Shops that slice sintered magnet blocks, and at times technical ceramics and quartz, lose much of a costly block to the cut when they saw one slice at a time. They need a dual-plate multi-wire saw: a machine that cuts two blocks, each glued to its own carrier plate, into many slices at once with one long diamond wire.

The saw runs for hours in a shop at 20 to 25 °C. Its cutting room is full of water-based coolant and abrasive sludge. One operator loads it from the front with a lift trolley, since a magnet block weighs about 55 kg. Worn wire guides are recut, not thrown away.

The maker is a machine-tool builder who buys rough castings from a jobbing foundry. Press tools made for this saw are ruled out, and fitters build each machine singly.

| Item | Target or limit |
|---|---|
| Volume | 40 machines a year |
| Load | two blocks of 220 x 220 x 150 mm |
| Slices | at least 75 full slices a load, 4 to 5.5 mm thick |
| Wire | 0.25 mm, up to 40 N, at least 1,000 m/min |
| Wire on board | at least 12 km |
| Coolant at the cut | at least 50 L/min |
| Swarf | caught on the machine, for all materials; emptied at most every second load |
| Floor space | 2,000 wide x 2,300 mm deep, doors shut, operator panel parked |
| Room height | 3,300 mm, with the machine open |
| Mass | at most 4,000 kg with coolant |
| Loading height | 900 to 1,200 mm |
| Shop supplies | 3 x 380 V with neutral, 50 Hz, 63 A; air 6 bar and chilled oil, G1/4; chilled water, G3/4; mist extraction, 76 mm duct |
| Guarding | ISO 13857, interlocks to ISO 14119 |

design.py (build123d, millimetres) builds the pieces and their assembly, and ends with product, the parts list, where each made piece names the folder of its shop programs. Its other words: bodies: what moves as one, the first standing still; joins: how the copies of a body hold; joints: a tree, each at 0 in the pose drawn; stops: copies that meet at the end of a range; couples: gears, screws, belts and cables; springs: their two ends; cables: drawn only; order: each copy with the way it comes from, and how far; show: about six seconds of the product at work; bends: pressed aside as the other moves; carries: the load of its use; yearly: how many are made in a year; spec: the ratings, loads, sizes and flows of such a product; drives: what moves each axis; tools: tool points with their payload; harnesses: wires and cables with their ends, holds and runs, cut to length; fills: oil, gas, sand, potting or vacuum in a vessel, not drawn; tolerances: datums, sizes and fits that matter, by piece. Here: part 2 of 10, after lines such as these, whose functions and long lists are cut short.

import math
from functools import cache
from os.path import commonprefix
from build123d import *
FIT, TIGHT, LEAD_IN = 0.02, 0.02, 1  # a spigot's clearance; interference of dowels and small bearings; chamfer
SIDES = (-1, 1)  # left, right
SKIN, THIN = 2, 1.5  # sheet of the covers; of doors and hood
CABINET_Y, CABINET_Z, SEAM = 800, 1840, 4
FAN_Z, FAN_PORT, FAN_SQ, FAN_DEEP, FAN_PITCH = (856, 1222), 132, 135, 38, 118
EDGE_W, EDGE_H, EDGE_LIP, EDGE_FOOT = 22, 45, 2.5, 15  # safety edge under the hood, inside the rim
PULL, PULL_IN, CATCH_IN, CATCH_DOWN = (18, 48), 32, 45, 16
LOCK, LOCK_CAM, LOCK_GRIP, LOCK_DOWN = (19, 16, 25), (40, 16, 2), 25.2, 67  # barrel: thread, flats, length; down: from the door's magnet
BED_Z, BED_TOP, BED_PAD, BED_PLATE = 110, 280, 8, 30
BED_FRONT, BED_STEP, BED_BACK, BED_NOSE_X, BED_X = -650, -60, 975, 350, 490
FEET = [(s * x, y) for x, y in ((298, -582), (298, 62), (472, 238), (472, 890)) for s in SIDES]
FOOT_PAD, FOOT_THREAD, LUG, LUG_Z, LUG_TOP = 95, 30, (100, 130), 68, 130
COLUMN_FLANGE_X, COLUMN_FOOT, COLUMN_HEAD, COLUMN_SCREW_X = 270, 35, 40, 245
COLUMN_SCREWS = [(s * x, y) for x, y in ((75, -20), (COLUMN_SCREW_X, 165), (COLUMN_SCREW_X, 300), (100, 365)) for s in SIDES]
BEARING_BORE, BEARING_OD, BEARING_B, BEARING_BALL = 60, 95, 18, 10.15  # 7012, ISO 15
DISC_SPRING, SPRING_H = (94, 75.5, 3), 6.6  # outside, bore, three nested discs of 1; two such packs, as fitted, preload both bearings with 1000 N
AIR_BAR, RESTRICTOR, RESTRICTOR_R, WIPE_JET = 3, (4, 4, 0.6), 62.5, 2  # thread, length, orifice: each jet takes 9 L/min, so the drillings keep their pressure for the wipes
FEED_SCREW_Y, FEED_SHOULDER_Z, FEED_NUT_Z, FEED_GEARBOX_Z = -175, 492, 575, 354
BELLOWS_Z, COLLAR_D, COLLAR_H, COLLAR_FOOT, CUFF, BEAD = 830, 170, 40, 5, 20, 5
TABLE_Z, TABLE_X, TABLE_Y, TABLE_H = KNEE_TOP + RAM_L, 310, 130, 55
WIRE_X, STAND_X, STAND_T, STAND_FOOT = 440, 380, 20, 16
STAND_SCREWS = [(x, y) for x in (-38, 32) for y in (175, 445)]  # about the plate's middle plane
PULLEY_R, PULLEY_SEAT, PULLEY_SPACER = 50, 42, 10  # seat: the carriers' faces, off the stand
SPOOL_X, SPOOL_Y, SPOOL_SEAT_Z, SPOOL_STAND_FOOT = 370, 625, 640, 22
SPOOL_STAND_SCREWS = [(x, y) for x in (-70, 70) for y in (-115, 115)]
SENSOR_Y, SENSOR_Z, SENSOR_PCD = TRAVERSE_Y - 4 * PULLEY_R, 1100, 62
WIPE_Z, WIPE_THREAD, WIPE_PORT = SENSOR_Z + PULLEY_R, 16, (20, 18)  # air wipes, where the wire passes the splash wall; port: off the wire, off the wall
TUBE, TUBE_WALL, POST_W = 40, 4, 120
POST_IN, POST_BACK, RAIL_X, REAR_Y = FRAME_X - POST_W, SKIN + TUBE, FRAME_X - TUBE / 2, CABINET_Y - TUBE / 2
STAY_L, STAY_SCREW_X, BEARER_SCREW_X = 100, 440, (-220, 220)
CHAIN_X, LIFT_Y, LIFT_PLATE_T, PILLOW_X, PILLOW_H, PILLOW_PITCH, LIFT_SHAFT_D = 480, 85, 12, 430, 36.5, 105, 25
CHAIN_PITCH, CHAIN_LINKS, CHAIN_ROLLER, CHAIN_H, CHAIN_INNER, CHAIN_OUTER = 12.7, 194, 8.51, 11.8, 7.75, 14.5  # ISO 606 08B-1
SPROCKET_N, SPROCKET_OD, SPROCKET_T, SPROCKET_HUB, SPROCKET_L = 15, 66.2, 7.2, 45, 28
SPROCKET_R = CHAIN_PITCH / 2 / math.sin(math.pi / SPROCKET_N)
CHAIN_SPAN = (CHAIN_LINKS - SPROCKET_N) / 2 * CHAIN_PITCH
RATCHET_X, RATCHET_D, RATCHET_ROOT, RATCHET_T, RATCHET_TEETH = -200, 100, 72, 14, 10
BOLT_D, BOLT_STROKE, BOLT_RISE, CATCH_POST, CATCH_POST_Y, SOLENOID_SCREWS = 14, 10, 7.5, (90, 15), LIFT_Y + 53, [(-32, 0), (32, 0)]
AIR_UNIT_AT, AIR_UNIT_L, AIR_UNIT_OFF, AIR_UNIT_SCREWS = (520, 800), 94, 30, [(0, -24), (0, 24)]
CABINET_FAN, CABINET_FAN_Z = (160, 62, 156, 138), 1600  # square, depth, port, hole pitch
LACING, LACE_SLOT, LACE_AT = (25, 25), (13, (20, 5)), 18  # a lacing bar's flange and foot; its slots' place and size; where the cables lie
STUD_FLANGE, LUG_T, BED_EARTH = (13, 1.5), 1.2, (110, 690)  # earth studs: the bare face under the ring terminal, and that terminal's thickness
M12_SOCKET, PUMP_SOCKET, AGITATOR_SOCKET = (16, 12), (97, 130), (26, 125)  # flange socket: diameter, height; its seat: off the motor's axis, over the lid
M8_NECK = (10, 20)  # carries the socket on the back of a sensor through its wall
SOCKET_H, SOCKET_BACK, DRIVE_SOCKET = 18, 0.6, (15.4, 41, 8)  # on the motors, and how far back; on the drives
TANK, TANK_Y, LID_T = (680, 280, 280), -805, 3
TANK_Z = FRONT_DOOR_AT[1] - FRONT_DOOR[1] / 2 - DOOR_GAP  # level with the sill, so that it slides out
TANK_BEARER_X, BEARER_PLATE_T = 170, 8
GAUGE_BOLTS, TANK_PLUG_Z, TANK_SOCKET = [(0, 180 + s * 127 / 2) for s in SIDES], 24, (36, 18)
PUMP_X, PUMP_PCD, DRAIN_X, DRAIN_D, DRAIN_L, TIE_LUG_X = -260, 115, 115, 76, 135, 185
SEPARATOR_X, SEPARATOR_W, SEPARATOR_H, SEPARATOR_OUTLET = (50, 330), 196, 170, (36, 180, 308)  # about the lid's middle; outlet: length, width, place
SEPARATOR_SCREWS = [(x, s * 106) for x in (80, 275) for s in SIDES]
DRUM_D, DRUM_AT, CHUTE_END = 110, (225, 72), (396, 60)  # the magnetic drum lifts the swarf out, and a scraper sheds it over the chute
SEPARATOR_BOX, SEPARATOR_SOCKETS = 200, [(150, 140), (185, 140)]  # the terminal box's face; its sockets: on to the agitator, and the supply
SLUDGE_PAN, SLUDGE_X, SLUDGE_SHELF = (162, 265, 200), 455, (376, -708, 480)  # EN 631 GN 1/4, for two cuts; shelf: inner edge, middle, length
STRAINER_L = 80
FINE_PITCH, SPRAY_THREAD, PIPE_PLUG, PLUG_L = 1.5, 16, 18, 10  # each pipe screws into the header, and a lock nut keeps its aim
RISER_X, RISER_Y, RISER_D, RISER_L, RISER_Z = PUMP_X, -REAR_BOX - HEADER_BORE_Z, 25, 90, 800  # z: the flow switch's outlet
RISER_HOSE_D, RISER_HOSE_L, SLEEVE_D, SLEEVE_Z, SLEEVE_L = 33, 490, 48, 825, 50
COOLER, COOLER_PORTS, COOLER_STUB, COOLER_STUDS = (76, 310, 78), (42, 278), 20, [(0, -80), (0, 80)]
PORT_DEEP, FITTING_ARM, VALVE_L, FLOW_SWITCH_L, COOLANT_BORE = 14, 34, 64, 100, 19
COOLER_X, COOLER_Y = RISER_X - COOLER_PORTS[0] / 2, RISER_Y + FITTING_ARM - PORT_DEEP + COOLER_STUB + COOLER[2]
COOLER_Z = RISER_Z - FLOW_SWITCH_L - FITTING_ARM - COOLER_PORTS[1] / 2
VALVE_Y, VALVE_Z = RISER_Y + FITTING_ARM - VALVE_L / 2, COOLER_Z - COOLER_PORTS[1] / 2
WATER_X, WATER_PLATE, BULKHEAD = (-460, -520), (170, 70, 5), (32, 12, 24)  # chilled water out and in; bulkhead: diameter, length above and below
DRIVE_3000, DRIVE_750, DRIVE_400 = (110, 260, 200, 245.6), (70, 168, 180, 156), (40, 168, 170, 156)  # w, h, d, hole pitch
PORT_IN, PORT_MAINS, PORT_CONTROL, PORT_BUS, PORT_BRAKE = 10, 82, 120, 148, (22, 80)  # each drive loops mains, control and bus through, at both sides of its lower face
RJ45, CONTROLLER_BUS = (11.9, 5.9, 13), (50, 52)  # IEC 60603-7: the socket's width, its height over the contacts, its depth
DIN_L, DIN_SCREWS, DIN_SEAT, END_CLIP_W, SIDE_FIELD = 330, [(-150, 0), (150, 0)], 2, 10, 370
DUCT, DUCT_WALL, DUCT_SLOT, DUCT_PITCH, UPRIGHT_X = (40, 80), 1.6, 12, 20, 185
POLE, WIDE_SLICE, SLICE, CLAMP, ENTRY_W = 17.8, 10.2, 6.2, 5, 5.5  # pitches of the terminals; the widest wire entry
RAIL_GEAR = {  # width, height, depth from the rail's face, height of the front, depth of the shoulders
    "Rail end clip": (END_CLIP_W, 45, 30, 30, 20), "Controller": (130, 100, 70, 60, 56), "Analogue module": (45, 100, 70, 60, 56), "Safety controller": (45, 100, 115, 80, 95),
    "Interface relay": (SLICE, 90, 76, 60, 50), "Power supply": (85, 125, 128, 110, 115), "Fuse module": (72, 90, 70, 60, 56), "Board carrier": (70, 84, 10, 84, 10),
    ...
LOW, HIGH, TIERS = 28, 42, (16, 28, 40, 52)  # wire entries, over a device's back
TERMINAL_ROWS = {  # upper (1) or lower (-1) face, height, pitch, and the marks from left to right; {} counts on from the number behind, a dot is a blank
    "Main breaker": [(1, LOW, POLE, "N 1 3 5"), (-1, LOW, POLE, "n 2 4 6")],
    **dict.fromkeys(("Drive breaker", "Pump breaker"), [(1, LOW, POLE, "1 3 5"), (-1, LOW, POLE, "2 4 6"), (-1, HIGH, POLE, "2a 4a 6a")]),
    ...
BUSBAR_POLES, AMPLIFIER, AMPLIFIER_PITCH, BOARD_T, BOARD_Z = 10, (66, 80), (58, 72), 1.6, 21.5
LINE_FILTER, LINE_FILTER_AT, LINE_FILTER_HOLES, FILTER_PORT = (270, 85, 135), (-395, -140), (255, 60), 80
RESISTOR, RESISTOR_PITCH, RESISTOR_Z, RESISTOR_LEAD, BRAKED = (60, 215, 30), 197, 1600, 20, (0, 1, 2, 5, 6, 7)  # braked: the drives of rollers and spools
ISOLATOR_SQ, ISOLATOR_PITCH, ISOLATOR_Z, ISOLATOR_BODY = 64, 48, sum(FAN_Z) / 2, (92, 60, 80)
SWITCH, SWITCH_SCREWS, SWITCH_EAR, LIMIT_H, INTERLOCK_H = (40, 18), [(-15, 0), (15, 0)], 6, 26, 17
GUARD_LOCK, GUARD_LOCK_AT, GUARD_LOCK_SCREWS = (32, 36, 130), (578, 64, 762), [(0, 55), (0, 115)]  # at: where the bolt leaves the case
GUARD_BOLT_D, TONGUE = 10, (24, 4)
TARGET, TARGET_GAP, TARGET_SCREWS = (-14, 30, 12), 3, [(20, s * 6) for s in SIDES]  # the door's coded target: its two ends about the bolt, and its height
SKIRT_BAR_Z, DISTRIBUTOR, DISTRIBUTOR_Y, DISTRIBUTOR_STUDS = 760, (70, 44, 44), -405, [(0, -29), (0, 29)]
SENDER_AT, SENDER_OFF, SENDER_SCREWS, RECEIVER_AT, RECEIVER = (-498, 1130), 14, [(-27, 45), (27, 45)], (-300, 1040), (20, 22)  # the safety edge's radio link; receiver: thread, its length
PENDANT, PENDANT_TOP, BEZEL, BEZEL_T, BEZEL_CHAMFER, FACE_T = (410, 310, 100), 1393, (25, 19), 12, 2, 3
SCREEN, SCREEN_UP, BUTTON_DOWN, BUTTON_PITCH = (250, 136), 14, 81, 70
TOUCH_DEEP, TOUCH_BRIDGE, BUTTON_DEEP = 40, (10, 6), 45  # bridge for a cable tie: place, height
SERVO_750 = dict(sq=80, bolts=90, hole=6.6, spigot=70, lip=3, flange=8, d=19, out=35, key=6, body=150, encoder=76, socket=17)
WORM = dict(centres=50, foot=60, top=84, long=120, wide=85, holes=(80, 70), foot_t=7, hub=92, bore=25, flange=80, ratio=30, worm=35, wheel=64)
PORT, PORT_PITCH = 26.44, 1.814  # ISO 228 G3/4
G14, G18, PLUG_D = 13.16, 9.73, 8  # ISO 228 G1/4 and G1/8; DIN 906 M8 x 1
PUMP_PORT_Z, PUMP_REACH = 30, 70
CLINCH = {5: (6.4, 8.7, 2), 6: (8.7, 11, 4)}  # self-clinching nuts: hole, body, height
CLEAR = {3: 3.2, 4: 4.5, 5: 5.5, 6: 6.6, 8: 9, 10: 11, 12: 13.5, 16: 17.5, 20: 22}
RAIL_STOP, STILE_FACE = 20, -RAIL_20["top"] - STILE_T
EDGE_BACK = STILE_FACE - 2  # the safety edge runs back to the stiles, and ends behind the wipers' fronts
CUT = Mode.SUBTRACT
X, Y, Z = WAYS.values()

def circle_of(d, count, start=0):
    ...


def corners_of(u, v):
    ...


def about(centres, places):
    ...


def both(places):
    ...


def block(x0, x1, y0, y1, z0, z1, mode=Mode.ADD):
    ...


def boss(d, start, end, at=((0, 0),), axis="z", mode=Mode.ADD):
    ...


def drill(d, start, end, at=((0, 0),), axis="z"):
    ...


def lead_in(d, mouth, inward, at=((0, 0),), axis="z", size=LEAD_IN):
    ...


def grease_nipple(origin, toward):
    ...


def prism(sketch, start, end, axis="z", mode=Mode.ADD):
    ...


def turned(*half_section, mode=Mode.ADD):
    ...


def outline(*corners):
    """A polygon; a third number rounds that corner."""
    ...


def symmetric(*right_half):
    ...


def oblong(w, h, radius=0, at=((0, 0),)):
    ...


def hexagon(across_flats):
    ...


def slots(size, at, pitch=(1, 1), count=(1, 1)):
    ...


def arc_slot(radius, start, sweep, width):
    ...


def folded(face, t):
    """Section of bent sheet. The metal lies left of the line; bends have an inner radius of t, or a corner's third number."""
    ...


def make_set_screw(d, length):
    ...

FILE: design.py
def make_air_service_unit():
    half, pipe, regulator, separator = AIR_UNIT_L / 2, [(-AIR_UNIT_OFF, 0)], [(27, -AIR_UNIT_OFF)], [(-27, -AIR_UNIT_OFF)]
    with BuildPart() as unit:  # the air runs toward -x
        prism(oblong(40, 40, 3, regulator + separator), -16, 16)
        block(-7, 7, -AIR_UNIT_OFF - 15, 0, -14, 14)
        block(-7, 7, -3, 0, -32, 32)  # wall bracket
        boss(34, -76, -16, regulator + separator)  # bowls and drains
        boss(10, -88, -76, regulator + separator)
        boss(34, 16, 40, regulator)
        boss(28, 40, 68, regulator)
        block(12, 42, -AIR_UNIT_OFF - 38, -AIR_UNIT_OFF, -15, 15)  # pressure switch with display
        drill(7, -half, half, pipe, "x")
        for s in SIDES:
            drill(G14, s * half, s * (half - 8), pipe, "x")
        drill(CLEAR[5], -3, 0, AIR_UNIT_SCREWS, "y")
    return unit.part


def make_solenoid_case():
    with BuildPart() as case:
        prism(oblong(80, 50, 6), 0, 6)
        boss(50, 6, 75)
        drill(BOLT_D, 0, 20)
        drill(24.2, 20, 50 + BOLT_STROKE)
        drill(CLEAR[6], 0, 6, SOLENOID_SCREWS)
    return case.part


def make_solenoid_bolt():
    tip = LIFT_Y + RATCHET_D / 2 + 1 - BOLT_STROKE - CATCH_POST_Y - CATCH_POST[1]
    with BuildPart() as bolt:  # its spring holds it out
        boss(BOLT_D - 0.1, tip, 20)
        chamfer(bolt.edges().sort_by(Axis.Z)[0], 1)
        boss(24, 20, 50)
    return bolt.part


def make_guard_lock_case():
    (w, deep, h), back = GUARD_LOCK, POST_BACK - GUARD_LOCK_AT[1]
    with BuildPart() as case:  # both channels are on only while the head reads the door's target and the bolt is out
        prism(oblong(w, deep, 3, [(0, back + deep / 2)]), 0, h)
        boss(26, -1, 0)  # reading head
        drill(GUARD_BOLT_D, -1, 20)
        drill(16.2, 20, 35 + BOLT_STROKE)
        drill(CLEAR[5], back, back + deep, GUARD_LOCK_SCREWS, "y")
    return case.part


def make_guard_lock_bolt():
    with BuildPart() as bolt:
        boss(GUARD_BOLT_D - 0.1, -BOLT_STROKE, 20)
        chamfer(bolt.edges().sort_by(Axis.Z)[0], 1)
        boss(16, 20, 35)
    return bolt.part


def make_guard_lock_target():
    inner, outer, high = TARGET
    with BuildPart() as target:  # a transponder lies round the bolt's hole
        prism(oblong(outer - inner, TONGUE[0], 6, [((inner + outer) / 2, 0)]), -high, 0)
        drill(GUARD_BOLT_D + 3, -high, 0)
        lead_in(GUARD_BOLT_D + 3, 0, -1)
        drill(4, -high, 8 - high, TARGET_SCREWS)
    return target.part


def distributor_sockets():
    return about([(0, DISTRIBUTOR[2] / 2)], corners_of(22, 22))


def make_switch_distributor():
    long, wide, high = DISTRIBUTOR
    with BuildPart() as box:
        prism(oblong(long, wide, 3), 0, high)
        prism(oblong(20, wide + 28, 3), 0, 4)
        boss(8, -long / 2 - 8, -long / 2, distributor_sockets(), "x")
        boss(8, long / 2, long / 2 + 8, [(3, LACE_AT)], "x")
        drill(CLEAR[4], 0, 4, DISTRIBUTOR_STUDS)
        drill(7, 0, 1.5, DISTRIBUTOR_STUDS)
    return box.part


def make_safety_edge():
    def band(out, t, low, high, back=EDGE_BACK, mode=Mode.ADD):
        first, *bends, last = hood_line(out, back)
        prism(folded([first, *[(*p, max(8 + out - t, 1)) for p in bends], last], t), low, high, mode=mode)

    with BuildPart() as edge:  # a hollow rubber profile, whose foot straddles the hood's wall and stiffener
        band(EDGE_LIP, EDGE_W, -EDGE_H, 0)
        band(0, EDGE_W - 2 * EDGE_LIP, 8 - EDGE_H, -4, EDGE_BACK - 10, CUT)
        band(EDGE_LIP, EDGE_LIP, -2, EDGE_FOOT)
        band(-THIN - 3, EDGE_LIP, -2, EDGE_FOOT)
    return edge.part


def make_edge_sender():
    with BuildPart() as sender:
        prism(oblong(40, 2 * SENDER_OFF, 3), 0, 90)
        prism(oblong(66, 20, 3, [(0, SENDER_SCREWS[0][1])]), SENDER_OFF - 4, SENDER_OFF, "y")
        drill(CLEAR[4], 0, SENDER_OFF, SENDER_SCREWS, "y")
        m8_socket()
    return sender.part


def make_edge_receiver():
    thread, length = RECEIVER
    with BuildPart() as receiver:
        boss(thread, 0, length)
        boss(38, length, length + 18)
        m8_socket()
    return receiver.part


def make_air_wipe():
    reach, z = WIPE_PORT
    with BuildPart() as wipe:  # its ring jet blows the coolant back along the wire
        block(-13, reach, -13, 13, 0, 32)
        boss(WIPE_THREAD, -10, 0)
        drill(3, -10, 32)
        drill(WIPE_JET, 0, reach, [(0, z)], "x")
        drill(G18, reach - 8, reach, [(0, z)], "x")
    return wipe.part


def make_studded(d, high, stud, stud_l):
    """A pot magnet or rubber buffer on its stud."""
    with BuildPart() as body:
        boss(d, 0, high)
        boss(stud, -stud_l, 0)
    return body.part


def make_clinch_nut(d):
    hole, body, high = CLINCH[d]
    with BuildPart() as nut:
        boss(body, 0, high)
        boss(hole, -0.9, 0)
        drill(d, -0.9, high)
    return nut.part


def make_weld_stud(d, length):
    with BuildPart() as stud:  # ISO 13918 PT
        boss(d + 1.5, 0, 1)
        boss(d, 0, length)
    return stud.part


def make_earth_stud():
    with BuildPart() as stud:
        boss(STUD_FLANGE[0], 0, STUD_FLANGE[1])
        boss(6, 0, 12)
    return stud.part


def make_key():
    with BuildPart() as key:  # DIN 6885 A 8 x 7 x 25
        prism(slots((25, 8), [(0, 0)]), 0, 7)
    return key.part


def make_bearing_outer_ring():
    mean, ball = (BEARING_BORE + BEARING_OD) / 4, BEARING_BALL
    with BuildPart() as ring:  # a high shoulder at the back, relieved at the front
        turned((mean + 0.2 * ball, 0), (BEARING_OD / 2, 0), (BEARING_OD / 2, BEARING_B), (mean + 0.47 * ball, BEARING_B), (mean + 0.47 * ball, BEARING_B / 2), (mean + 0.2 * ball, BEARING_B / 2))
        with Locations((0, 0, BEARING_B / 2)):
            Torus(mean, 0.52 * ball, mode=CUT)
        for z in (0.5, BEARING_B - 1.5):  # seals, which run 0.2 off the inner ring
            turned((mean - 0.3 * ball + 0.2, z), (mean + 0.5 * ball, z), (mean + 0.5 * ball, z + 1), (mean - 0.3 * ball + 0.2, z + 1))
    return ring.part


def make_bearing_inner_ring():
    mean, ball = (BEARING_BORE + BEARING_OD) / 4, BEARING_BALL
    with BuildPart() as ring:
        boss(2 * mean - 0.6 * ball, 0, BEARING_B)
        with Locations((0, 0, BEARING_B / 2)):
            Torus(mean, ball / 2)  # the row of balls
        drill(BEARING_BORE, 0, BEARING_B)
    return ring.part


def make_preload_spring():
    outer, bore, t = DISC_SPRING
    cone = SPRING_H / 2 - t
    with BuildPart() as spring:
        turned((outer / 2, 0), (outer / 2, t), (bore / 2 + 1, SPRING_H / 2), (outer / 2, SPRING_H - t), (outer / 2, SPRING_H), (bore / 2, SPRING_H - cone), (bore / 2, cone))
    return spring.part


def make_restrictor():
    d, length, orifice = RESTRICTOR
    with BuildPart() as jet:
        add(make_set_screw(d, length))
        drill(orifice, -length, 0)
    return jet.part


def motor_bolts(m):
    return circle_of(m["bolts"], 4, 45)


def make_servo_case(m):
    back, side, socket = 0.3 * m["encoder"] - m["body"], m["sq"] / 2, [(0, -SOCKET_BACK * m["body"])]
    with BuildPart() as case:
        prism(oblong(m["sq"], m["sq"]), back, 0)
        chamfer(case.edges().filter_by(Axis.Z), 0.06 * m["sq"])
        prism(oblong(m["encoder"], m["encoder"]), -m["body"], back)
        drill(2 * m["hole"], -m["body"], -m["flange"], motor_bolts(m))  # room for the screws
        drill(m["hole"], -m["flange"], 0, motor_bolts(m))
        boss(m["spigot"] - FIT, 0, m["lip"])
        prism(oblong(m["socket"] + 3, m["socket"] + 3, 3, socket), side - 1, side + 3, "y")  # one socket for power, brake and encoder
        boss(m["socket"], side, side + SOCKET_H, socket, "y")
        drill(m["socket"] - 4, side + SOCKET_H - 1, side + SOCKET_H, socket, "y")
        drill(m["d"] + 0.2, -0.8 * m["body"], m["lip"])
        drill(0.5 * m["sq"] + 1, -0.6 * m["body"] - 0.1, -0.2 * m["body"] + 0.1)
    return case.part


def make_servo_shaft(m):
    with BuildPart() as shaft:
        boss(m["d"], -0.75 * m["body"], m["out"])
        chamfer(shaft.edges().sort_by(Axis.Z)[-1], 0.04 * m["d"])
        boss(0.5 * m["sq"], -0.6 * m["body"], -0.2 * m["body"])  # rotor
        block(-m["key"] / 2, m["key"] / 2, 0, m["d"] / 2 + 0.4 * m["key"], 0.28 * m["out"], 0.88 * m["out"])
    return shaft.part


def keyway_depth(d, width):
    return d / 2 + 0.4 * width + 0.1


def keyway(d, width, start, end):
    block(-width / 2, width / 2, 0, keyway_depth(d, width), start, end, CUT)


def make_coupling(d, length, hub, bore, motor):
    """Bellows coupling: the driven shaft enters at z = 0, the motor's from below."""
    with BuildPart() as coupling:
        boss(d, -hub, 0)
        boss(0.85 * d, hub - length, -hub)
        boss(d, -length, hub - length)
        drill(0.75 * d, hub - length, -hub)
        drill(bore, -hub, 0)
        drill(motor["d"], -length, hub - length)
        keyway(motor["d"], motor["key"], -length, hub - length)
    return coupling.part


def rail_section(r, play=0):
    w, n, h = r["w"] / 2 + play, r["waist"] / 2 + play, r["h"]
    return outline(*symmetric((w, -play), (w, 0.45 * h), (n, 0.58 * h), (n, 0.68 * h), (w, 0.8 * h), (w, 0.95 * h + play), (w - 0.05 * h, h + play)))


def rail_holes(r, length):
    count = int((length - 1.5 * r["head"]) // r["pitch"]) + 1
    return [r["pitch"] * (i - (count - 1) / 2) for i in range(count)]


def rail_ends(length):
    return [s * (length + RAIL_STOP) / 2 for s in SIDES]


def make_rail(r, length):
    holes = [(x, 0) for x in rail_holes(r, length)]
    with BuildPart() as rail:
        prism(rail_section(r), -length / 2, length / 2, "x")
        drill(r["hole"], 0, r["h"], holes)
        drill(r["head"], r["h"] - r["sink"], r["h"], holes)
    return rail.part


def make_carriage(r, nipple=True):
    with BuildPart() as carriage:
        prism(oblong(r["block"], r["wide"]), r["gap"], r["top"])
        prism(oblong(r["long"], 0.97 * r["wide"]), r["gap"], 0.96 * r["top"])  # end caps with wipers
        if nipple:
            grease_nipple(((r["long"] + r["block"]) / 4, 0.97 * r["wide"] / 2, 0.75 * r["top"]), Y)
        prism(rail_section(r, 0.15), -r["long"], r["long"], "x", CUT)
        drill(r["tap"], r["top"] - r["deep"], r["top"], corners_of(r["bx"], r["by"]))
    return carriage.part


def nut_holes(b):
    return [place for angle in b["angles"] for place in circle_of(b["pcd"], 2, angle)]


def make_ball_screw(b, key=0):
    end = -b["journal_l"] - b["end_l"]
    with BuildPart() as screw:
        boss(b["d"], 0, b["thread"])
        boss(b["journal"], -b["journal_l"], 0)
        boss(b["end"], end, -b["journal_l"])
        if key:
            block(-key / 2, key / 2, 0, b["journal"] / 2 - 0.7, end + 10, end + 70)
    return screw.part


def make_ball_nut(b):
    with BuildPart() as nut:
        boss(b["flange"], 0, b["flange_t"])
        prism(oblong(b["flat"], 2 * b["flange"]), 0, b["flange_t"], mode=Mode.INTERSECT)
        boss(b["nut"], b["flange_t"] - b["nut_l"], 0)
        grease_nipple(*b["nipple"])
        drill(b["d"], -b["nut_l"], b["flange_t"])
        drill(b["hole"], 0, b["flange_t"], nut_holes(b))
    return nut.part


def support_seat(f):
    return -2 - f["flange_t"]


def make_support_housing(f):
    seat = -2 - f["pilot_l"]
    with BuildPart() as housing:
        boss(f["flange"], seat - f["flange_t"], seat)
        prism(oblong(f["square"], f["square"]), -f["inner"], 0, mode=Mode.INTERSECT)
        drill(f["hole"], -f["inner"], seat, circle_of(f["pcd"], 4, 45))
        boss(f["pilot"] - FIT, seat, -2)
        drill(f["collar"] + 0.1, -f["inner"], 0)
    return housing.part


def make_support_inner_ring(f):
    with BuildPart() as ring:
        boss(f["collar"], -f["inner"], 0)
        drill(f["bore"], -f["inner"], 0)
    return ring.part


def make_gearbox_housing():
    """Output along z, worm along x, feet toward -y, motor flange toward -x."""
    half, wide, worm = WORM["long"] / 2, WORM["wide"] / 2, [(WORM["centres"], 0)]
    with BuildPart() as housing:
        block(-half, half, -WORM["foot"], WORM["top"], -24, 24)
        block(-half, half, -WORM["foot"], WORM["foot_t"] - WORM["foot"], -wide, wide)
        boss(66, 2 - WORM["hub"] / 2, WORM["hub"] / 2 - 2)
        boss(40, -WORM["flange"], -half, worm, "x")
        prism(oblong(SERVO_750["sq"], SERVO_750["sq"], 5, worm), -WORM["flange"], 12 - WORM["flange"], "x")
        drill(SERVO_750["spigot"], -WORM["flange"], 5 - WORM["flange"], worm, "x")
        drill(31.4, -WORM["flange"], half - 6, worm, "x")
        drill(6, -WORM["flange"], 12 - WORM["flange"], about(worm, motor_bolts(SERVO_750)), "x")
        drill(40.4, -WORM["hub"], WORM["hub"])
        drill(WORM["wheel"] + 3, -12.1, 12.1)
        drill(WORM["worm"] + 3, -25.1, 25.1, worm, "x")
        drill(8.5, -WORM["foot"], WORM["foot_t"] - WORM["foot"], corners_of(*WORM["holes"]), "y")
    return housing.part


def make_gearbox_hollow_shaft():
    half = WORM["hub"] / 2
    with BuildPart() as shaft:
        boss(40, -half, half)
        boss(WORM["wheel"], -12, 12)
        drill(WORM["bore"], -half, half)
        keyway(WORM["bore"], 8, -half, half)
    return shaft.part


def make_gearbox_worm():
    with BuildPart() as worm:
        boss(31, 6, 133.7)
        boss(WORM["worm"], WORM["flange"] - 25, WORM["flange"] + 25)
        drill(SERVO_750["d"], 6, 41)
        keyway(SERVO_750["d"], SERVO_750["key"], 6, 41)
    return worm.part


def sprocket_teeth():
    """The toothed disc of ISO 606. A gap lies on -x, over the keyway, so that two which face each other are in phase."""
    seat, flank, t = 0.505 * CHAIN_ROLLER, 0.12 * CHAIN_ROLLER * (SPROCKET_N + 2), math.radians(70 - 45 / SPROCKET_N)
    end = (SPROCKET_R - seat * math.cos(t), seat * math.sin(t))  # where seat and flank meet
    fx, fy = SPROCKET_R - (seat + flank) * math.cos(t), (seat + flank) * math.sin(t)  # the flank's centre
    far, r = math.hypot(fx, fy), SPROCKET_OD / 2 + 0.3
    turn = math.atan2(fy, fx) - math.acos((far ** 2 + r ** 2 - flank ** 2) / (2 * far * r))
    tip = (r * math.cos(turn), r * math.sin(turn))
    with BuildSketch() as gap:
        with BuildLine():
            ThreePointArc(end, (SPROCKET_R - seat, 0), (end[0], -end[1]))
            RadiusArc((end[0], -end[1]), (tip[0], -tip[1]), -flank)
            Polyline((tip[0], -tip[1]), (r + 1, -tip[1]), (r + 1, tip[1]), tip)
            RadiusArc(end, tip, flank)
        make_face()
    boss(SPROCKET_OD, -SPROCKET_T / 2, SPROCKET_T / 2)
    for i in range(SPROCKET_N):
        prism(Rot(0, 0, 180 + 360 * i / SPROCKET_N) * gap.sketch, -SPROCKET_T, SPROCKET_T, mode=CUT)


def make_lift_sprocket():
    with BuildPart() as sprocket:
        sprocket_teeth()
        boss(SPROCKET_HUB, 0, SPROCKET_L - SPROCKET_T / 2)
        drill(LIFT_SHAFT_D, -SPROCKET_T, SPROCKET_L)
        block(-15.8, 0, -4, 4, -SPROCKET_T, SPROCKET_L, CUT)  # keyway
        drill(6, 0, SPROCKET_HUB, [(0, SPROCKET_L / 2)], "y")
    return sprocket.part


def make_idler_sprocket():
    with BuildPart() as sprocket:
        sprocket_teeth()
        boss(40, -6, 6)
        drill(24.2, -6, 6)
    return sprocket.part


def make_lift_chain():
    run, rollers = CHAIN_SPAN / CHAIN_PITCH, []
    for i in range(CHAIN_LINKS):
        way, s = (1, i + 0.25) if i < CHAIN_LINKS / 2 else (-1, i + 0.25 - CHAIN_LINKS / 2)
        angle = max(s - run, 0) * 2 * math.pi / SPROCKET_N
        rollers.append((CHAIN_SPAN / 2 + way * (min(s, run) * CHAIN_PITCH - CHAIN_SPAN / 2 + SPROCKET_R * math.sin(angle)), way * SPROCKET_R * math.cos(angle)))
    outer, inner = 2 * SPROCKET_R + CHAIN_H, 2 * SPROCKET_R - CHAIN_H
    with BuildPart() as chain:
        prism(slots((CHAIN_SPAN + outer, outer), [(CHAIN_SPAN / 2, 0)]), -CHAIN_OUTER / 2, CHAIN_OUTER / 2)
        prism(slots((CHAIN_SPAN + inner, inner), [(CHAIN_SPAN / 2, 0)]), -CHAIN_OUTER, CHAIN_OUTER, mode=CUT)
        block(-outer, CHAIN_SPAN + outer, -outer, outer, -CHAIN_INNER / 2, CHAIN_INNER / 2, CUT)
        boss(CHAIN_ROLLER, -CHAIN_INNER / 2, CHAIN_INNER / 2, rollers)
    return chain.part


def make_pillow_block():
    with BuildPart() as housing:  # UCP205, axis along z, foot toward -y
        block(-70, 70, -PILLOW_H, 15 - PILLOW_H, -19, 19)
        block(-35, 35, -PILLOW_H, 0, -13, 13)
        boss(68, -14, 14)
        drill(34.2, -19, 19)
        drill(13, -PILLOW_H, 0, both([(PILLOW_PITCH / 2, 0)]), "y")
    return housing.part


def make_pillow_block_inner_ring():
    with BuildPart() as ring:
        boss(34, -14, 20)
        drill(LIFT_SHAFT_D, -14, 20)
        drill(5, 0, 20, [(0, 16.7)], "y")
    return ring.part


def m8_socket():
    d, long = M8_NECK
    boss(d, -long, 0)  # IEC 61076-2-104
    drill(8, -long, 7 - long)


def make_tension_sensor():
    with BuildPart() as sensor:
        turned((0, 0), (37, 0), (37, 8), (24, 8), (24, 34), (12, 34), (12, PULLEY_SEAT), (0, PULLEY_SEAT))
        drill(10, PULLEY_SEAT - 15, PULLEY_SEAT)
        drill(CLEAR[5], 0, 8, circle_of(SENSOR_PCD, 4, 45))
        m8_socket()
    return sensor.part


def m12_socket(face, z, axis):
    mouth = face + math.copysign(M12_SOCKET[1], face)
    boss(M12_SOCKET[0], 0.9 * face, mouth, [(0, z)], axis)  # IEC 61076-2-111
    drill(12, mouth, mouth - math.copysign(9, face), [(0, z)], axis)
    boss(1.5, face, mouth, about([(0, z)], circle_of(5.8, 4, 45)), axis)


def make_coolant_pump():
    outlet, neck = [(0, PUMP_PORT_Z)], 2 * PUMP_PORT_Z
    with BuildPart() as pump:
        turned((0, -210), (19.2, -210), (19.2, -220), (48, -220), (48, -150), (25, -150), (25, 0), (65, 0), (65, 10), (36, 10), (36, neck), (61, neck), (61, 200, 8), (0, 200))
        with Locations((0, -75, PUMP_PORT_Z + 100)):
            Box(64, 44, 64)  # terminal box
        m12_socket(-PUMP_SOCKET[0], PUMP_SOCKET[1], "y")
        boss(PORT + 10, 0, PUMP_REACH, outlet, "x")
        drill(PORT, PUMP_REACH - PORT_DEEP - 1, PUMP_REACH, outlet, "x")
        drill(7, 0, 10, circle_of(PUMP_PCD, 4, 45))
    return pump.part


def separator_outlet(play=0):
    long, wide, x = SEPARATOR_OUTLET
    return oblong(long + play, wide + play, 6, [(x, 0)])


def make_separator_case():
    (x0, x1), half, (x, z), r, (tip, low) = SEPARATOR_X, SEPARATOR_W / 2, DRUM_AT, DRUM_D / 2, CHUTE_END
    (bx, bz), roller = about([DRUM_AT], circle_of(DRUM_D + 0.6, 1, 55) + circle_of(DRUM_D + 41, 1, 105))
    with BuildPart() as case:  # the coolant falls in at -x, passes under the drum and over a weir, and drops into the tank
        block(x0, x1, -half, half, 0, SEPARATOR_H)
        prism(oblong(24, 20, 4, SEPARATOR_SCREWS), 0, 4)
        prism(outline((bx, bz), (tip, low), (tip, low + 25), (bx, bz + 25)), -half, half, "y")
        block(x0 + SKIN, x1 - SKIN, SKIN - half, half - SKIN, SKIN, SEPARATOR_H, CUT)
        block(x - 30, x + r + 8, -half, half, 0, 30)
        drill(DRUM_D + 24, SKIN - half, half - SKIN, [DRUM_AT], "y")
        prism(outline((bx, bz), (tip, low), (tip, low + SKIN), (bx, bz + SKIN)), -half, half, "y")  # scraper and chute
        prism(outline((bx, bz + SKIN), (tip, low + SKIN), (tip, SEPARATOR_H), (bx, SEPARATOR_H)), SKIN - half, half - SKIN, "y", CUT)
        boss(40, -half, half, [roller], "y")  # wringing roller
        boss(56, half, half + 105, [DRUM_AT], "y")  # gear motor
        block(SEPARATOR_BOX, 2 * x - SEPARATOR_BOX, half + 35, half + 105, z, z + 85)
        boss(M12_SOCKET[0], SEPARATOR_BOX - M12_SOCKET[1], SEPARATOR_BOX, SEPARATOR_SOCKETS, "x")  # IEC 61076-2-111
        drill(12, SEPARATOR_BOX - M12_SOCKET[1], SEPARATOR_BOX - M12_SOCKET[1] + 1, SEPARATOR_SOCKETS, "x")
        boss(30, -half - 8, -half, [DRUM_AT], "y")
        drill(16.1, -half - 6, half + 21, [DRUM_AT], "y")
        prism(separator_outlet(), 0, SKIN, mode=CUT)
        drill(CLEAR[5], 0, 4, SEPARATOR_SCREWS)
    return case.part


def make_separator_drum():
    half = SEPARATOR_W / 2
    with BuildPart() as drum:
        boss(DRUM_D, SKIN + 0.3 - half, half - SKIN - 0.3)
        boss(16, -half - 5, half + 20)
    return drum.part


def make_sludge_pan():
    (w, long, high), rim = SLUDGE_PAN, 16
    with BuildPart() as box:
        prism(oblong(w - rim, long - rim, 15), 0, high)
        prism(oblong(w, long, 15), high - 0.8, high)
        prism(oblong(w - rim - 1.6, long - rim - 1.6, 14), 0.8, high, mode=CUT)
    return box.part


def make_strainer():
    leg = Plane((0, 28 - STRAINER_L, 0), z_dir=Y - Z)
    with BuildPart() as strainer:  # its screen comes out with the cap of the leg
        boss(PORT, 0, PORT_DEEP, axis="y")
        boss(31, -STRAINER_L, 0, axis="y")
        prism(hexagon(32), -STRAINER_L, PORT_DEEP - STRAINER_L, "y")
        with Locations(leg):
            boss(28, 0, 54)
        extrude(leg.offset(54) * hexagon(22), amount=8)
        with Locations(leg):
            drill(22, 0, 50)
        drill(COOLANT_BORE, -STRAINER_L, PORT_DEEP, axis="y")
        drill(PORT, -STRAINER_L, PORT_DEEP + 1 - STRAINER_L, axis="y")
    return strainer.part


def make_pump_hose():
    (y0, z0), (y1, z1) = (TANK_Y + PUMP_REACH, TANK_Z + TANK[2] + LID_T + PUMP_PORT_Z), (VALVE_Y - VALVE_L / 2 - STRAINER_L, VALVE_Z)
    with BuildPart() as hose:
        with BuildLine(Plane.YZ):
            FilletPolyline((y0 + 10, z0), (y0 + 110, z0), (y1 - 110, z1), (y1 - 10, z1), radius=270)
        with BuildSketch(Plane.XZ.offset(-y0 - 10)), Locations((0, z0)):
            Circle(14)
            Circle(COOLANT_BORE / 2, mode=CUT)
        sweep()
        for y, z, s in ((y0, z0, 1), (y1, z1, -1)):
            prism(Pos(0, z) * hexagon(32), y, y + 10 * s, "y")
            boss(PORT, y - PORT_DEEP * s, y, [(0, z)], "y")
            drill(COOLANT_BORE - 1, y - PORT_DEEP * s, y + 10 * s, [(0, z)], "y")
    return hose.part


def hose_nipple(place):
    """A G3/4 male end; the hose leaves it along +z."""
    add(place * extrude(hexagon(32), amount=10, mode=Mode.PRIVATE))
    with Locations(place):
        boss(PORT, -PORT_DEEP, 0)
        drill(COOLANT_BORE - 1, -PORT_DEEP, 10)


def make_water_hose(k):
    """From its bulkhead up and over to the lower or the upper elbow on the heat exchanger."""
    run = COOLER_X - COOLER_PORTS[0] / 2 - FITTING_ARM - WATER_X[k]
    rise = COOLER_Z + SIDES[k] * COOLER_PORTS[1] / 2 - (TANK_Z - TUBE + WATER_PLATE[2] + BULKHEAD[1])
    with BuildPart() as hose:
        with BuildLine(Plane.XZ):
            FilletPolyline((0, 10), (0, rise), (run - 10, rise), radius=run - 20)
        with BuildSketch(Plane.XY.offset(10)):
            Circle(14)
            Circle(COOLANT_BORE / 2, mode=CUT)
        sweep()
        hose_nipple(Pos())
        hose_nipple(Pos(run, 0, rise) * Rot(0, -90, 0))
    return hose.part


def make_water_bulkhead():
    d, above, below = BULKHEAD
    with BuildPart() as bulkhead:
        boss(d, -below, above)
        drill(PORT, -below, above)  # ISO 228 G3/4
    return bulkhead.part


def make_riser_hose():
    with BuildPart() as hose:
        boss(RISER_HOSE_D, 10, RISER_HOSE_L)
        drill(RISER_D, 10, RISER_HOSE_L)
        hose_nipple(Pos())
    return hose.part


def make_riser_boot():
    grip, skirt = RISER_HOSE_D / 2, SLEEVE_D / 2 + 6
    with BuildPart() as boot:  # it roofs the tray's sleeve without touching it
        turned((grip, 14), (grip + 3, 14), (grip + 3, 7), (skirt + 2, 4), (skirt + 2, -15), (skirt, -15), (skirt, 2), (grip, 4))
    return boot.part


def make_valve_body():
    half = VALVE_L / 2
    with BuildPart() as body:
        prism(hexagon(32), -half, half, "y")
        boss(40, -17, 17, axis="y")
        boss(18, 0, 32)
        boss(4, 12, 38, circle_of(24, 1, 45))  # stop pin
        Sphere(16.05, mode=CUT)
        drill(COOLANT_BORE, -half, half, axis="y")
        for s in SIDES:
            drill(PORT, s * half, s * (half - PORT_DEEP - 1), axis="y")
        drill(10.1, 0, 32)
    return body.part


def make_valve_lever():
    with BuildPart() as lever:  # with its stem and ball
        Sphere(16)
        boss(10, 0, 38)
        prism(oblong(18, 110, 8, [(0, -45)]), 35, 38)
        boss(34, 35, 38)
        prism(arc_slot(12, 45, 90, 4.1), 35, 38, mode=CUT)
        drill(COOLANT_BORE, -20, 20, axis="y")
    return lever.part


def make_heat_exchanger():
    w, h, deep = COOLER
    with BuildPart() as cooler:
        prism(oblong(w, h, 17), 0, deep)
        boss(PORT, deep, deep + COOLER_STUB, corners_of(*COOLER_PORTS))
        prism(oblong(30, h - 4, 14, both([(COOLER_PORTS[0] / 2, 0)])), 3, deep - 3, mode=CUT)  # the two sets of channels
        drill(COOLANT_BORE, deep - 3, deep + COOLER_STUB, corners_of(*COOLER_PORTS))
        boss(8, -16, 0, COOLER_STUDS)
    return cooler.part


def make_pipe_elbow():
    with BuildPart() as elbow:
        prism(outline((-17, -17, 16), (FITTING_ARM, -17), (FITTING_ARM, 17), (17, 17), (17, FITTING_ARM), (-17, FITTING_ARM)), -17, 17, "x")
        for axis, bore in (("y", COOLANT_BORE), ("z", COOLANT_BORE + 1)):
            drill(bore, -8, FITTING_ARM, axis=axis)
            drill(PORT, FITTING_ARM - PORT_DEEP - 1, FITTING_ARM, axis=axis)
    return elbow.part


def make_flow_switch():
    with BuildPart() as switch:
        boss(PORT, -PORT_DEEP, 0)
        boss(34, 0, FLOW_SWITCH_L)
        prism(hexagon(38), FLOW_SWITCH_L - 22, FLOW_SWITCH_L)
        block(-55, 0, -14, 14, 25, 60)  # reed contact's head
        boss(8, 14, 22, [(-42, 42)], "y")
        drill(COOLANT_BORE, -PORT_DEEP, FLOW_SWITCH_L)
        drill(PORT, FLOW_SWITCH_L - PORT_DEEP - 1, FLOW_SWITCH_L)
    return switch.part


def make_block_switch(high, socket=False):
    """An inductive switch that senses through its top."""
    with BuildPart() as switch:
        prism(oblong(*SWITCH, 2), 0, SWITCH_EAR)
        prism(oblong(20, SWITCH[1], 1), SWITCH_EAR, high)
        drill(CLEAR[4], 0, SWITCH_EAR, SWITCH_SCREWS)
        if socket:
            m8_socket()
    return switch.part


def upright(places):
    return [(v, u) for u, v in places]


def make_din_rail():
    with BuildPart() as rail:  # IEC 60715, 35 x 7.5
        prism(outline(*symmetric((13.5, 0), (13.5, 6.5), (17.5, 6.5), (17.5, 7.5), (12.5, 7.5), (12.5, 1))), -DIN_L / 2, DIN_L / 2, "x")
        drill(CLEAR[5], 0, 1, DIN_SCREWS)
    return rail.part


def terminal_row(middle, out, along, pitch, marks, first=0, last=0):
    """Each terminal's mark, with the mouth of its wire entry, the way out of it and its width."""
    marks = [mark.format(n) for mark in marks.split() for n in (range(first, last + 1) if "{}" in mark else [0])]
    return {mark: (Vector(middle) + along * pitch * (i - (len(marks) - 1) / 2), out, min(0.75 * pitch, ENTRY_W)) for i, mark in enumerate(marks) if mark != "."}


def wire_entries(terminals):
    for width in {entry[2] for entry in terminals.values()}:
        with Locations(*[Plane(mouth, z_dir=out) for mouth, out, size in terminals.values() if size == width]):
            Box(width, width, 16, mode=CUT)


def bus_socket(x, face, z):
    prism(oblong(*RJ45[:2], 0, [(x, z)]), face, face - math.copysign(RJ45[2], face), "y", CUT)

def rail_terminals(name):
    return {mark: entry for s, z, *row in TERMINAL_ROWS.get(name, ()) for mark, entry in terminal_row((0, s * RAIL_GEAR[name][1] / 2, z), Y * s, X, *row).items()}


def make_rail_device(name):
    w, h, deep, front, shoulder = RAIL_GEAR[name]
    with BuildPart() as device:  # the rail's face lies at z = 5.5
        prism(oblong(w, h), 0, shoulder + 5.5)
        prism(oblong(w, front), 0, deep + 5.5)
        prism(outline(*symmetric((16, 0), (16, 4.3), (17.6, 4.3), (17.6, 5.5))), -w, w, "x", CUT)
        wire_entries(rail_terminals(name))
        if "breaker" in name:
            block(4 - w / 2, w / 2 - 4, 2, 10, deep, deep + 14)  # toggle
        if name == "Controller":
            bus_socket(CONTROLLER_BUS[0], h / 2, CONTROLLER_BUS[1])
        if name == "Board carrier":
            boss(6, deep, BOARD_Z, corners_of(*AMPLIFIER_PITCH))
            drill(3, BOARD_Z - 7, BOARD_Z, corners_of(*AMPLIFIER_PITCH))
    return device.part


def make_busbar():
    with BuildPart() as comb:  # three insulated bars, whose pins take turns
        block(-BUSBAR_POLES * POLE / 2, BUSBAR_POLES * POLE / 2, -16, 0, -5, 9)
        prism(oblong(ENTRY_W, 2, 0, [(POLE * (i - (BUSBAR_POLES - 1) / 2), 1 - ENTRY_W / 2) for i in range(BUSBAR_POLES)]), 0, 8, "y")
    return comb.part


def make_amplifier_board():
    return flat_sheet(*AMPLIFIER, BOARD_T, 0, CLEAR[3], corners_of(*AMPLIFIER_PITCH))


def duct_slots(length):
    count = length // DUCT_PITCH
    return [DUCT_PITCH * (i - (count - 1) / 2) for i in range(count)]


def duct_screws(length):
    return both([(0.3 * length, 0)])


def make_duct(length, junctions=()):
    half, top = DUCT[0] / 2, DUCT[1] - DUCT_WALL
    with BuildPart() as duct:
        prism(outline(*symmetric((half, 0), (half, top - 10), (half - 2, top - 8), (half - 2, top - 4), (half - 1.4, top - 4), (half - 1.4, top), (half - 3.4, top),
                                 (half - 3.4, top - 9), (half - DUCT_WALL, top - 11), (half - DUCT_WALL, DUCT_WALL))), -length / 2, length / 2, "x")
        prism(oblong(DUCT_SLOT, DUCT[0], 0, [(x, 0) for x in duct_slots(length)]), 8, top, mode=CUT)
        for x in junctions:  # the fingers are broken out where another duct butts
            block(x - half, x + half, -half, half, 8, top, CUT)
        drill(CLEAR[4], 0, DUCT_WALL, duct_screws(length))
    return duct.part


def make_duct_cover(length):
    half, top = DUCT[0] / 2, DUCT[1] - DUCT_WALL
    with BuildPart() as cover:
        prism(outline(*symmetric((half, DUCT[1]), (half, top - 7), (half - 1.2, top - 7), (half - 1.9, top - 4), (half - 1.4, top - 4), (half - 1.4, top))), -length / 2, length / 2, "x")
    return cover.part


def flanged_box(size, holes):
    """A case between two fixing ears."""
    w, h, deep = size
    prism(oblong(w, h, 3), 0, 2)
    prism(oblong(w - 32 * (w > h), h - 32 * (h > w)), 2, deep)
    drill(CLEAR[5], 0, 2, holes)


def filter_terminals():
    half, z = LINE_FILTER[1] / 2, DIN_SEAT + LOW
    return terminal_row((-FILTER_PORT, half, z), Y, X, POLE, "N 1 3 5") | terminal_row((FILTER_PORT - POLE, -half, z), -Y, X, POLE, "PE . n 2 4 6")


def make_line_filter():
    with BuildPart() as case:
        flanged_box(LINE_FILTER, corners_of(*LINE_FILTER_HOLES))
        wire_entries(filter_terminals())
    return case.part


def make_braking_resistor():
    with BuildPart() as case:
        flanged_box(RESISTOR, resistor_screws())
    return case.part


def isolator_terminals():
    half, z = ISOLATOR_BODY[1] / 2, 16 - ISOLATOR_BODY[2]
    return terminal_row((0, -half, z), -Y, X, POLE, "PE N 1 3 5") | terminal_row((0, half, z), Y, X, POLE, "pe n 2 4 6")


def make_isolator_body():
    with BuildPart() as body:
        prism(oblong(*ISOLATOR_BODY[:2], 4), -ISOLATOR_BODY[2], -SKIN)
        drill(8.1, -30, 0)
        drill(14.2, -30, -23.8)
        drill(4, -14, 0, corners_of(ISOLATOR_PITCH, ISOLATOR_PITCH))
        wire_entries(isolator_terminals())
    return body.part


def make_isolator_plate():
    with BuildPart() as plate:
        prism(oblong(ISOLATOR_SQ, ISOLATOR_SQ, 4), 0, 6)
        drill(8.5, 0, 6)
        drill(CLEAR[4], 0, 6, corners_of(ISOLATOR_PITCH, ISOLATOR_PITCH))
    return plate.part


def make_isolator_shaft():
    with BuildPart() as shaft:
        boss(14, -29.9, -23.9)
        boss(8, -24, 6.2)
        prism(oblong(5, 5), 6.2, 20)
    return shaft.part


def make_isolator_knob():
    with BuildPart() as knob:
        boss(50, 6.2, 14)
        prism(oblong(14, 50, 5), 14, 34)
        prism(oblong(5, 5), 6.2, 20, mode=CUT)
        drill(4, 0, 7, [(0, 17)], "x")
    return knob.part


def make_agitator_motor_case():
    with BuildPart() as case:
        boss(56, 0, 55)
        boss(52, 55, 145)
        m12_socket(*AGITATOR_SOCKET, "x")
        drill(12.2, 0, 32)
        drill(5, 0, 10, circle_of(45, 4, 45))
    return case.part


def make_fan(square=FAN_SQ, deep=FAN_DEEP, port=FAN_PORT, pitch=FAN_PITCH):
    """Also the inlet filter, which has the same frame."""
    with BuildPart() as fan:
        prism(oblong(square, square, 6), 0, deep)
        for d in range(port - 4, 40, -16):  # finger guard
            drill(d, 0, 3)
            boss(d - 12, 0, 3)
        drill(4, 0, 12, corners_of(pitch, pitch))
    return fan.part


def cabinet_fan_screws():
    return about([(0, CABINET_FAN_Z)], corners_of(CABINET_FAN[3], CABINET_FAN[3]))


def drive_half(size):
    return size[3] / 2 - 7


def drive_terminals(size, s):
    """One side's: mains; 24 V, both channels of the safe torque off, the choice of safe creep speed, and the contacts for standstill and ready.
    A large drive has on top its DC link, the resistor with its thermal switch, and the motor with its encoder."""
    x, half, large = s * (size[0] / 2 - PORT_IN), drive_half(size), size == DRIVE_3000
    below = terminal_row((x, -half, PORT_MAINS), -Y, Z, 9, "L1 L2 L3 PE" if large else "L N PE") | terminal_row((x, -half, PORT_CONTROL), -Y, Z, CLAMP, "+ - SA SB SL SM RD")
    if not large:
        return below
    return (below | terminal_row((x, half, PORT_BUS), Y, Z, 9, "D+ D-") | terminal_row((PORT_BRAKE[0], half, PORT_BRAKE[1]), Y, Z, 7.5, "B+ B- BE T1 T2")
            | terminal_row((0, half, SOCKET_BACK * size[2]), Y, Z, 9, "U V W E . E+ E-"))


def make_servo_drive(size):
    w, h, deep, pitch = size
    with BuildPart() as drive:
        prism(oblong(w, h), 0, 4)
        prism(oblong(w, 2 * drive_half(size), 3), 4, deep - 10)
        prism(oblong(3, h, 0, [(x, 0) for x in range(10 - w // 2, w // 2, 10)]), 8, 0.3 * deep, mode=CUT)  # heat sink
        prism(oblong(0.3 * w, 0.2 * h, 0, corners_of(0.5 * w, 0.45 * h)), deep - 10, deep)  # sockets
        if size != DRIVE_3000:
            prism(oblong(*DRIVE_SOCKET[:2], 0, [(0, SOCKET_BACK * deep)]), drive_half(size) - DRIVE_SOCKET[2], h, "y", CUT)  # for the plug of a 230 V motor
        drill(CLEAR[5] if h > 200 else CLEAR[4], 0, 4, [(0, s * pitch / 2) for s in SIDES])
        for s in SIDES:
            wire_entries(drive_terminals(size, s))
            bus_socket(s * (w / 2 - PORT_IN), -drive_half(size), PORT_BUS)
    return drive.part


def touch_terminals():
    return terminal_row((60, -50, -TOUCH_DEEP), -Z, X, CLAMP, "+ - FE A B G")


def make_touch_panel():
    with BuildPart() as panel:  # set in from behind, the glass flush with the face
        prism(oblong(SCREEN[0] + 40, SCREEN[1] + 10, 3), -3, 0)
        prism(oblong(SCREEN[0] + 10, SCREEN[1] + 10, 3), -TOUCH_DEEP, -3)
        prism(oblong(10, 20, 0, [(0, TOUCH_BRIDGE[0])]), -TOUCH_DEEP - TOUCH_BRIDGE[1], -TOUCH_DEEP)
        prism(oblong(10, 10, 0, [(0, TOUCH_BRIDGE[0])]), -TOUCH_DEEP - TOUCH_BRIDGE[1] / 2, -TOUCH_DEEP, mode=CUT)
        wire_entries(touch_terminals())
        drill(CLEAR[4], -3, 0, screen_studs())
        drill(6, -1.2, 0, screen_studs())
    return panel.part


def make_touch_screen():
    with BuildPart() as glass:
        prism(oblong(SCREEN[0] - 1, SCREEN[1] - 1), 0, FACE_T)
    return glass.part


def screen_studs():
    return corners_of(SCREEN[0] + 26, SCREEN[1] - 20)


def button_terminals(*contacts):
    return {mark: entry for i, marks in enumerate(contacts) for mark, entry in terminal_row((0, 8 * i - 4 * (len(contacts) - 1), -BUTTON_DEEP), -Z, X, CLAMP, marks).items()}


def make_button_body(*contacts):
    with BuildPart() as body:  # IEC 60947-5-1, hole 22.3
        turned((0, -BUTTON_DEEP), (11, -BUTTON_DEEP), (11, 0), (14.75, 0), (14.75, 7), (13, 9), (11.6, 9), (11.6, 2), (0, 2))
        wire_entries(button_terminals(*contacts))
    return body.part


def make_button_cap(d, high):
    with BuildPart() as cap:
        boss(23, 2, high - 1)
        boss(d, max(high - 12, 2), high)
        fillet(cap.edges().sort_by(Axis.Z)[-1], d / 12)
    return cap.part


def make_bow_handle(pitch, d, reach, tap):
    with BuildPart() as handle:
        with BuildLine(Plane.YZ):
            FilletPolyline((-pitch / 2, 0), (-pitch / 2, reach), (pitch / 2, reach), (pitch / 2, 0), radius=d)
        with BuildSketch(), Locations((0, -pitch / 2)):
            Circle(d / 2)
        sweep()
        drill(tap, 0, 2.4 * tap, [(0, s * pitch / 2) for s in SIDES])
    return handle.part


def make_flush_pull():
    w, h = PULL[0] - 3, PULL[1] - 3
    with BuildPart() as pull:
        prism(oblong(*PULL, 2), 0, 1)
        prism(oblong(w, h), -14, 0)
        prism(outline(*symmetric((w / 2, -6), (w / 2 + 0.6, -THIN))), -8, 8, "y")  # barbs
        prism(oblong(w - 2.4, h - 2.4, 1), -12.8, 1, mode=CUT)
    return pull.part


def lock_section(play=0):
    with BuildSketch() as sketch:
        Circle((LOCK[0] + play) / 2)
        Rectangle(LOCK[1] + play, 2 * LOCK[0], mode=Mode.INTERSECT)
    return sketch.sketch


def make_lock_barrel():
    with BuildPart() as barrel:
        prism(lock_section(), -LOCK[2], 0)
        turned((0, 0), (11.5, 0), (11.5, 2.5, 1.5), (0, 2.5))
        drill(13.1, -LOCK[2], 2.5)
        drill(16.1, 0.9, 2.5)
    return barrel.part


def make_lock_plug():
    end = 0.5 - LOCK_GRIP - LOCK_CAM[2]
    with BuildPart() as plug:
        boss(16, 1, 2.5)
        boss(13, -LOCK_GRIP, 1)
        prism(oblong(6, 6), end, -LOCK_GRIP)
        drill(4, end, end + 8)
        prism(oblong(2.3, 7.8), -14, 2.5, mode=CUT)  # for the key
    return plug.part


def make_lock_cam():
    reach, wide, t = LOCK_CAM
    with BuildPart() as cam:
        prism(oblong(wide, reach + wide / 2, 6, [(0, reach / 2 - wide / 4)]), -t, 0)
        prism(oblong(6, 6), -t, 0, mode=CUT)
    return cam.part


def make_level_gauge():
    (_, low), (_, high) = GAUGE_BOLTS
    middle = [(0, (low + high) / 2)]
    with BuildPart() as gauge:
        prism(oblong(35, high - low + 32, 8, middle), 0, 17)
        prism(oblong(17, high - low - 26, 0, middle), 15, 17, mode=CUT)  # window
        boss(10, -21, 0, GAUGE_BOLTS)
        for place in GAUGE_BOLTS:
            prism(Pos(*place) * hexagon(15), 17, 22)
        drill(4, -21, 10, GAUGE_BOLTS)
        drill(8, low, high, [(0, 8)], "y")
    return gauge.part


def make_drain_plug():
    with BuildPart() as plug:  # DIN 910
        boss(PORT, -12, 0)
        boss(32, 0, 4)
        prism(hexagon(24), 4, 14)
    return plug.part


def make_screw_plug(d, key):
    with BuildPart() as plug:  # DIN 908, with its sealing ring
        boss(d, -PLUG_L, 0)
        boss(d + 5, 0, 6)
        prism(hexagon(key), -2, 6, mode=CUT)
    return plug.part


def make_ram_bellows():
    length, r, folds = TABLE_Z + CUFF - BELLOWS_Z, COLLAR_D / 2, 8
    low, high = COLLAR_H - BEAD, length - CUFF + BEAD
    inside = [(r, low), *[(r + (30 if i % 2 else 2), low + (high - low) * i / (2 * folds)) for i in range(1, 2 * folds)], (r, high)]
    with BuildPart() as bellows:
        turned((r, 0), *inside, (r, length), (r + 3.8, length), (r + 3.8, length - 1.5), (r + 3, length - 1.5), *[(u + 3, v) for u, v in reversed(inside)], (r + 3, 0))
    return bellows.part


# ======== Bed and column

def under_feed_bracket(places):
    return [(-v, FEED_SCREW_Y + u) for u, v in places]


def frame_screws():
    return both([(STAY_SCREW_X, SKIN + TUBE / 2)]) + [(x, REAR_Y) for x in BEARER_SCREW_X]


def bearer_screws():
    return about(both([(TANK_BEARER_X, TANK_Z - TUBE / 2)]), both([(38, 0)]))


def stand_screws():
    return both(about([(STAND_X - STAND_T / 2, 0)], STAND_SCREWS))


def spool_stand_screws():
    return about(both([(SPOOL_X, SPOOL_Y)]), SPOOL_STAND_SCREWS)


def bed_casting():
    deck = BED_TOP - BED_PAD
    under = deck - BED_PLATE
    with BuildSketch() as cells:  # the rooms between the ribs, open below
        for x0, x1, rows in ((10, 325, (-635, -345, -50)), (10, 220, (-45, 210, 490, 750, 960)), (240, 465, (-45, 210, 490, 750, 960))):
            for y0, y1 in zip(rows, rows[1:]):
                add(oblong(x1 - x0, y1 - y0 - 20, 15, both([((x0 + x1) / 2, (y0 + y1) / 2)])))
        add(oblong(LUG[1] + 44, LUG[1] + 44, 30, foot_wells()), mode=CUT)
    with BuildPart() as bed:
        prism(outline(*symmetric((BED_NOSE_X, BED_FRONT, 10), (BED_NOSE_X, BED_STEP, 30), (BED_X, BED_STEP, 20), (BED_X, BED_BACK, 10))), BED_Z, deck)
        prism(cells.sketch, BED_Z, under, mode=CUT)
        boss(50, under - 20, under, COLUMN_SCREWS + stand_screws() + spool_stand_screws())
        block(-COLUMN_FLANGE_X, COLUMN_FLANGE_X, -50, 395, deck, BED_TOP)  # machined pads
        block(-20, 140, FEED_SCREW_Y - 100, FEED_SCREW_Y + 100, deck, BED_TOP)
        prism(oblong(96, 100, 8, [(COOLER_X, COOLER_Y - 38)]), deck, BED_TOP)
        block(-400, 400, CABINET_Y - TUBE, 960, deck, BED_TOP)
        prism(oblong(80, 60, 8, frame_screws()[:2]), deck, BED_TOP)
        prism(oblong(110, 330, 8, both([(STAND_X - 15, 310)])), deck, BED_TOP)
        prism(oblong(210, 262, 8, both([(SPOOL_X, SPOOL_Y)])), deck, BED_TOP)
        prism(oblong(*LUG, 6, FEET), LUG_Z, LUG_TOP)
        prism(oblong(LUG[1], LUG[1] - 30, 12, foot_wells()), LUG_TOP, BED_TOP, mode=CUT)
        drill(160, under, BED_TOP, both([(SPOOL_X, SPOOL_Y)]))  # air for the spool motors
        drill(60, -BED_X, BED_X, [(-200, 180), (620, 180)], "x")  # lifting bars
    return bed.part
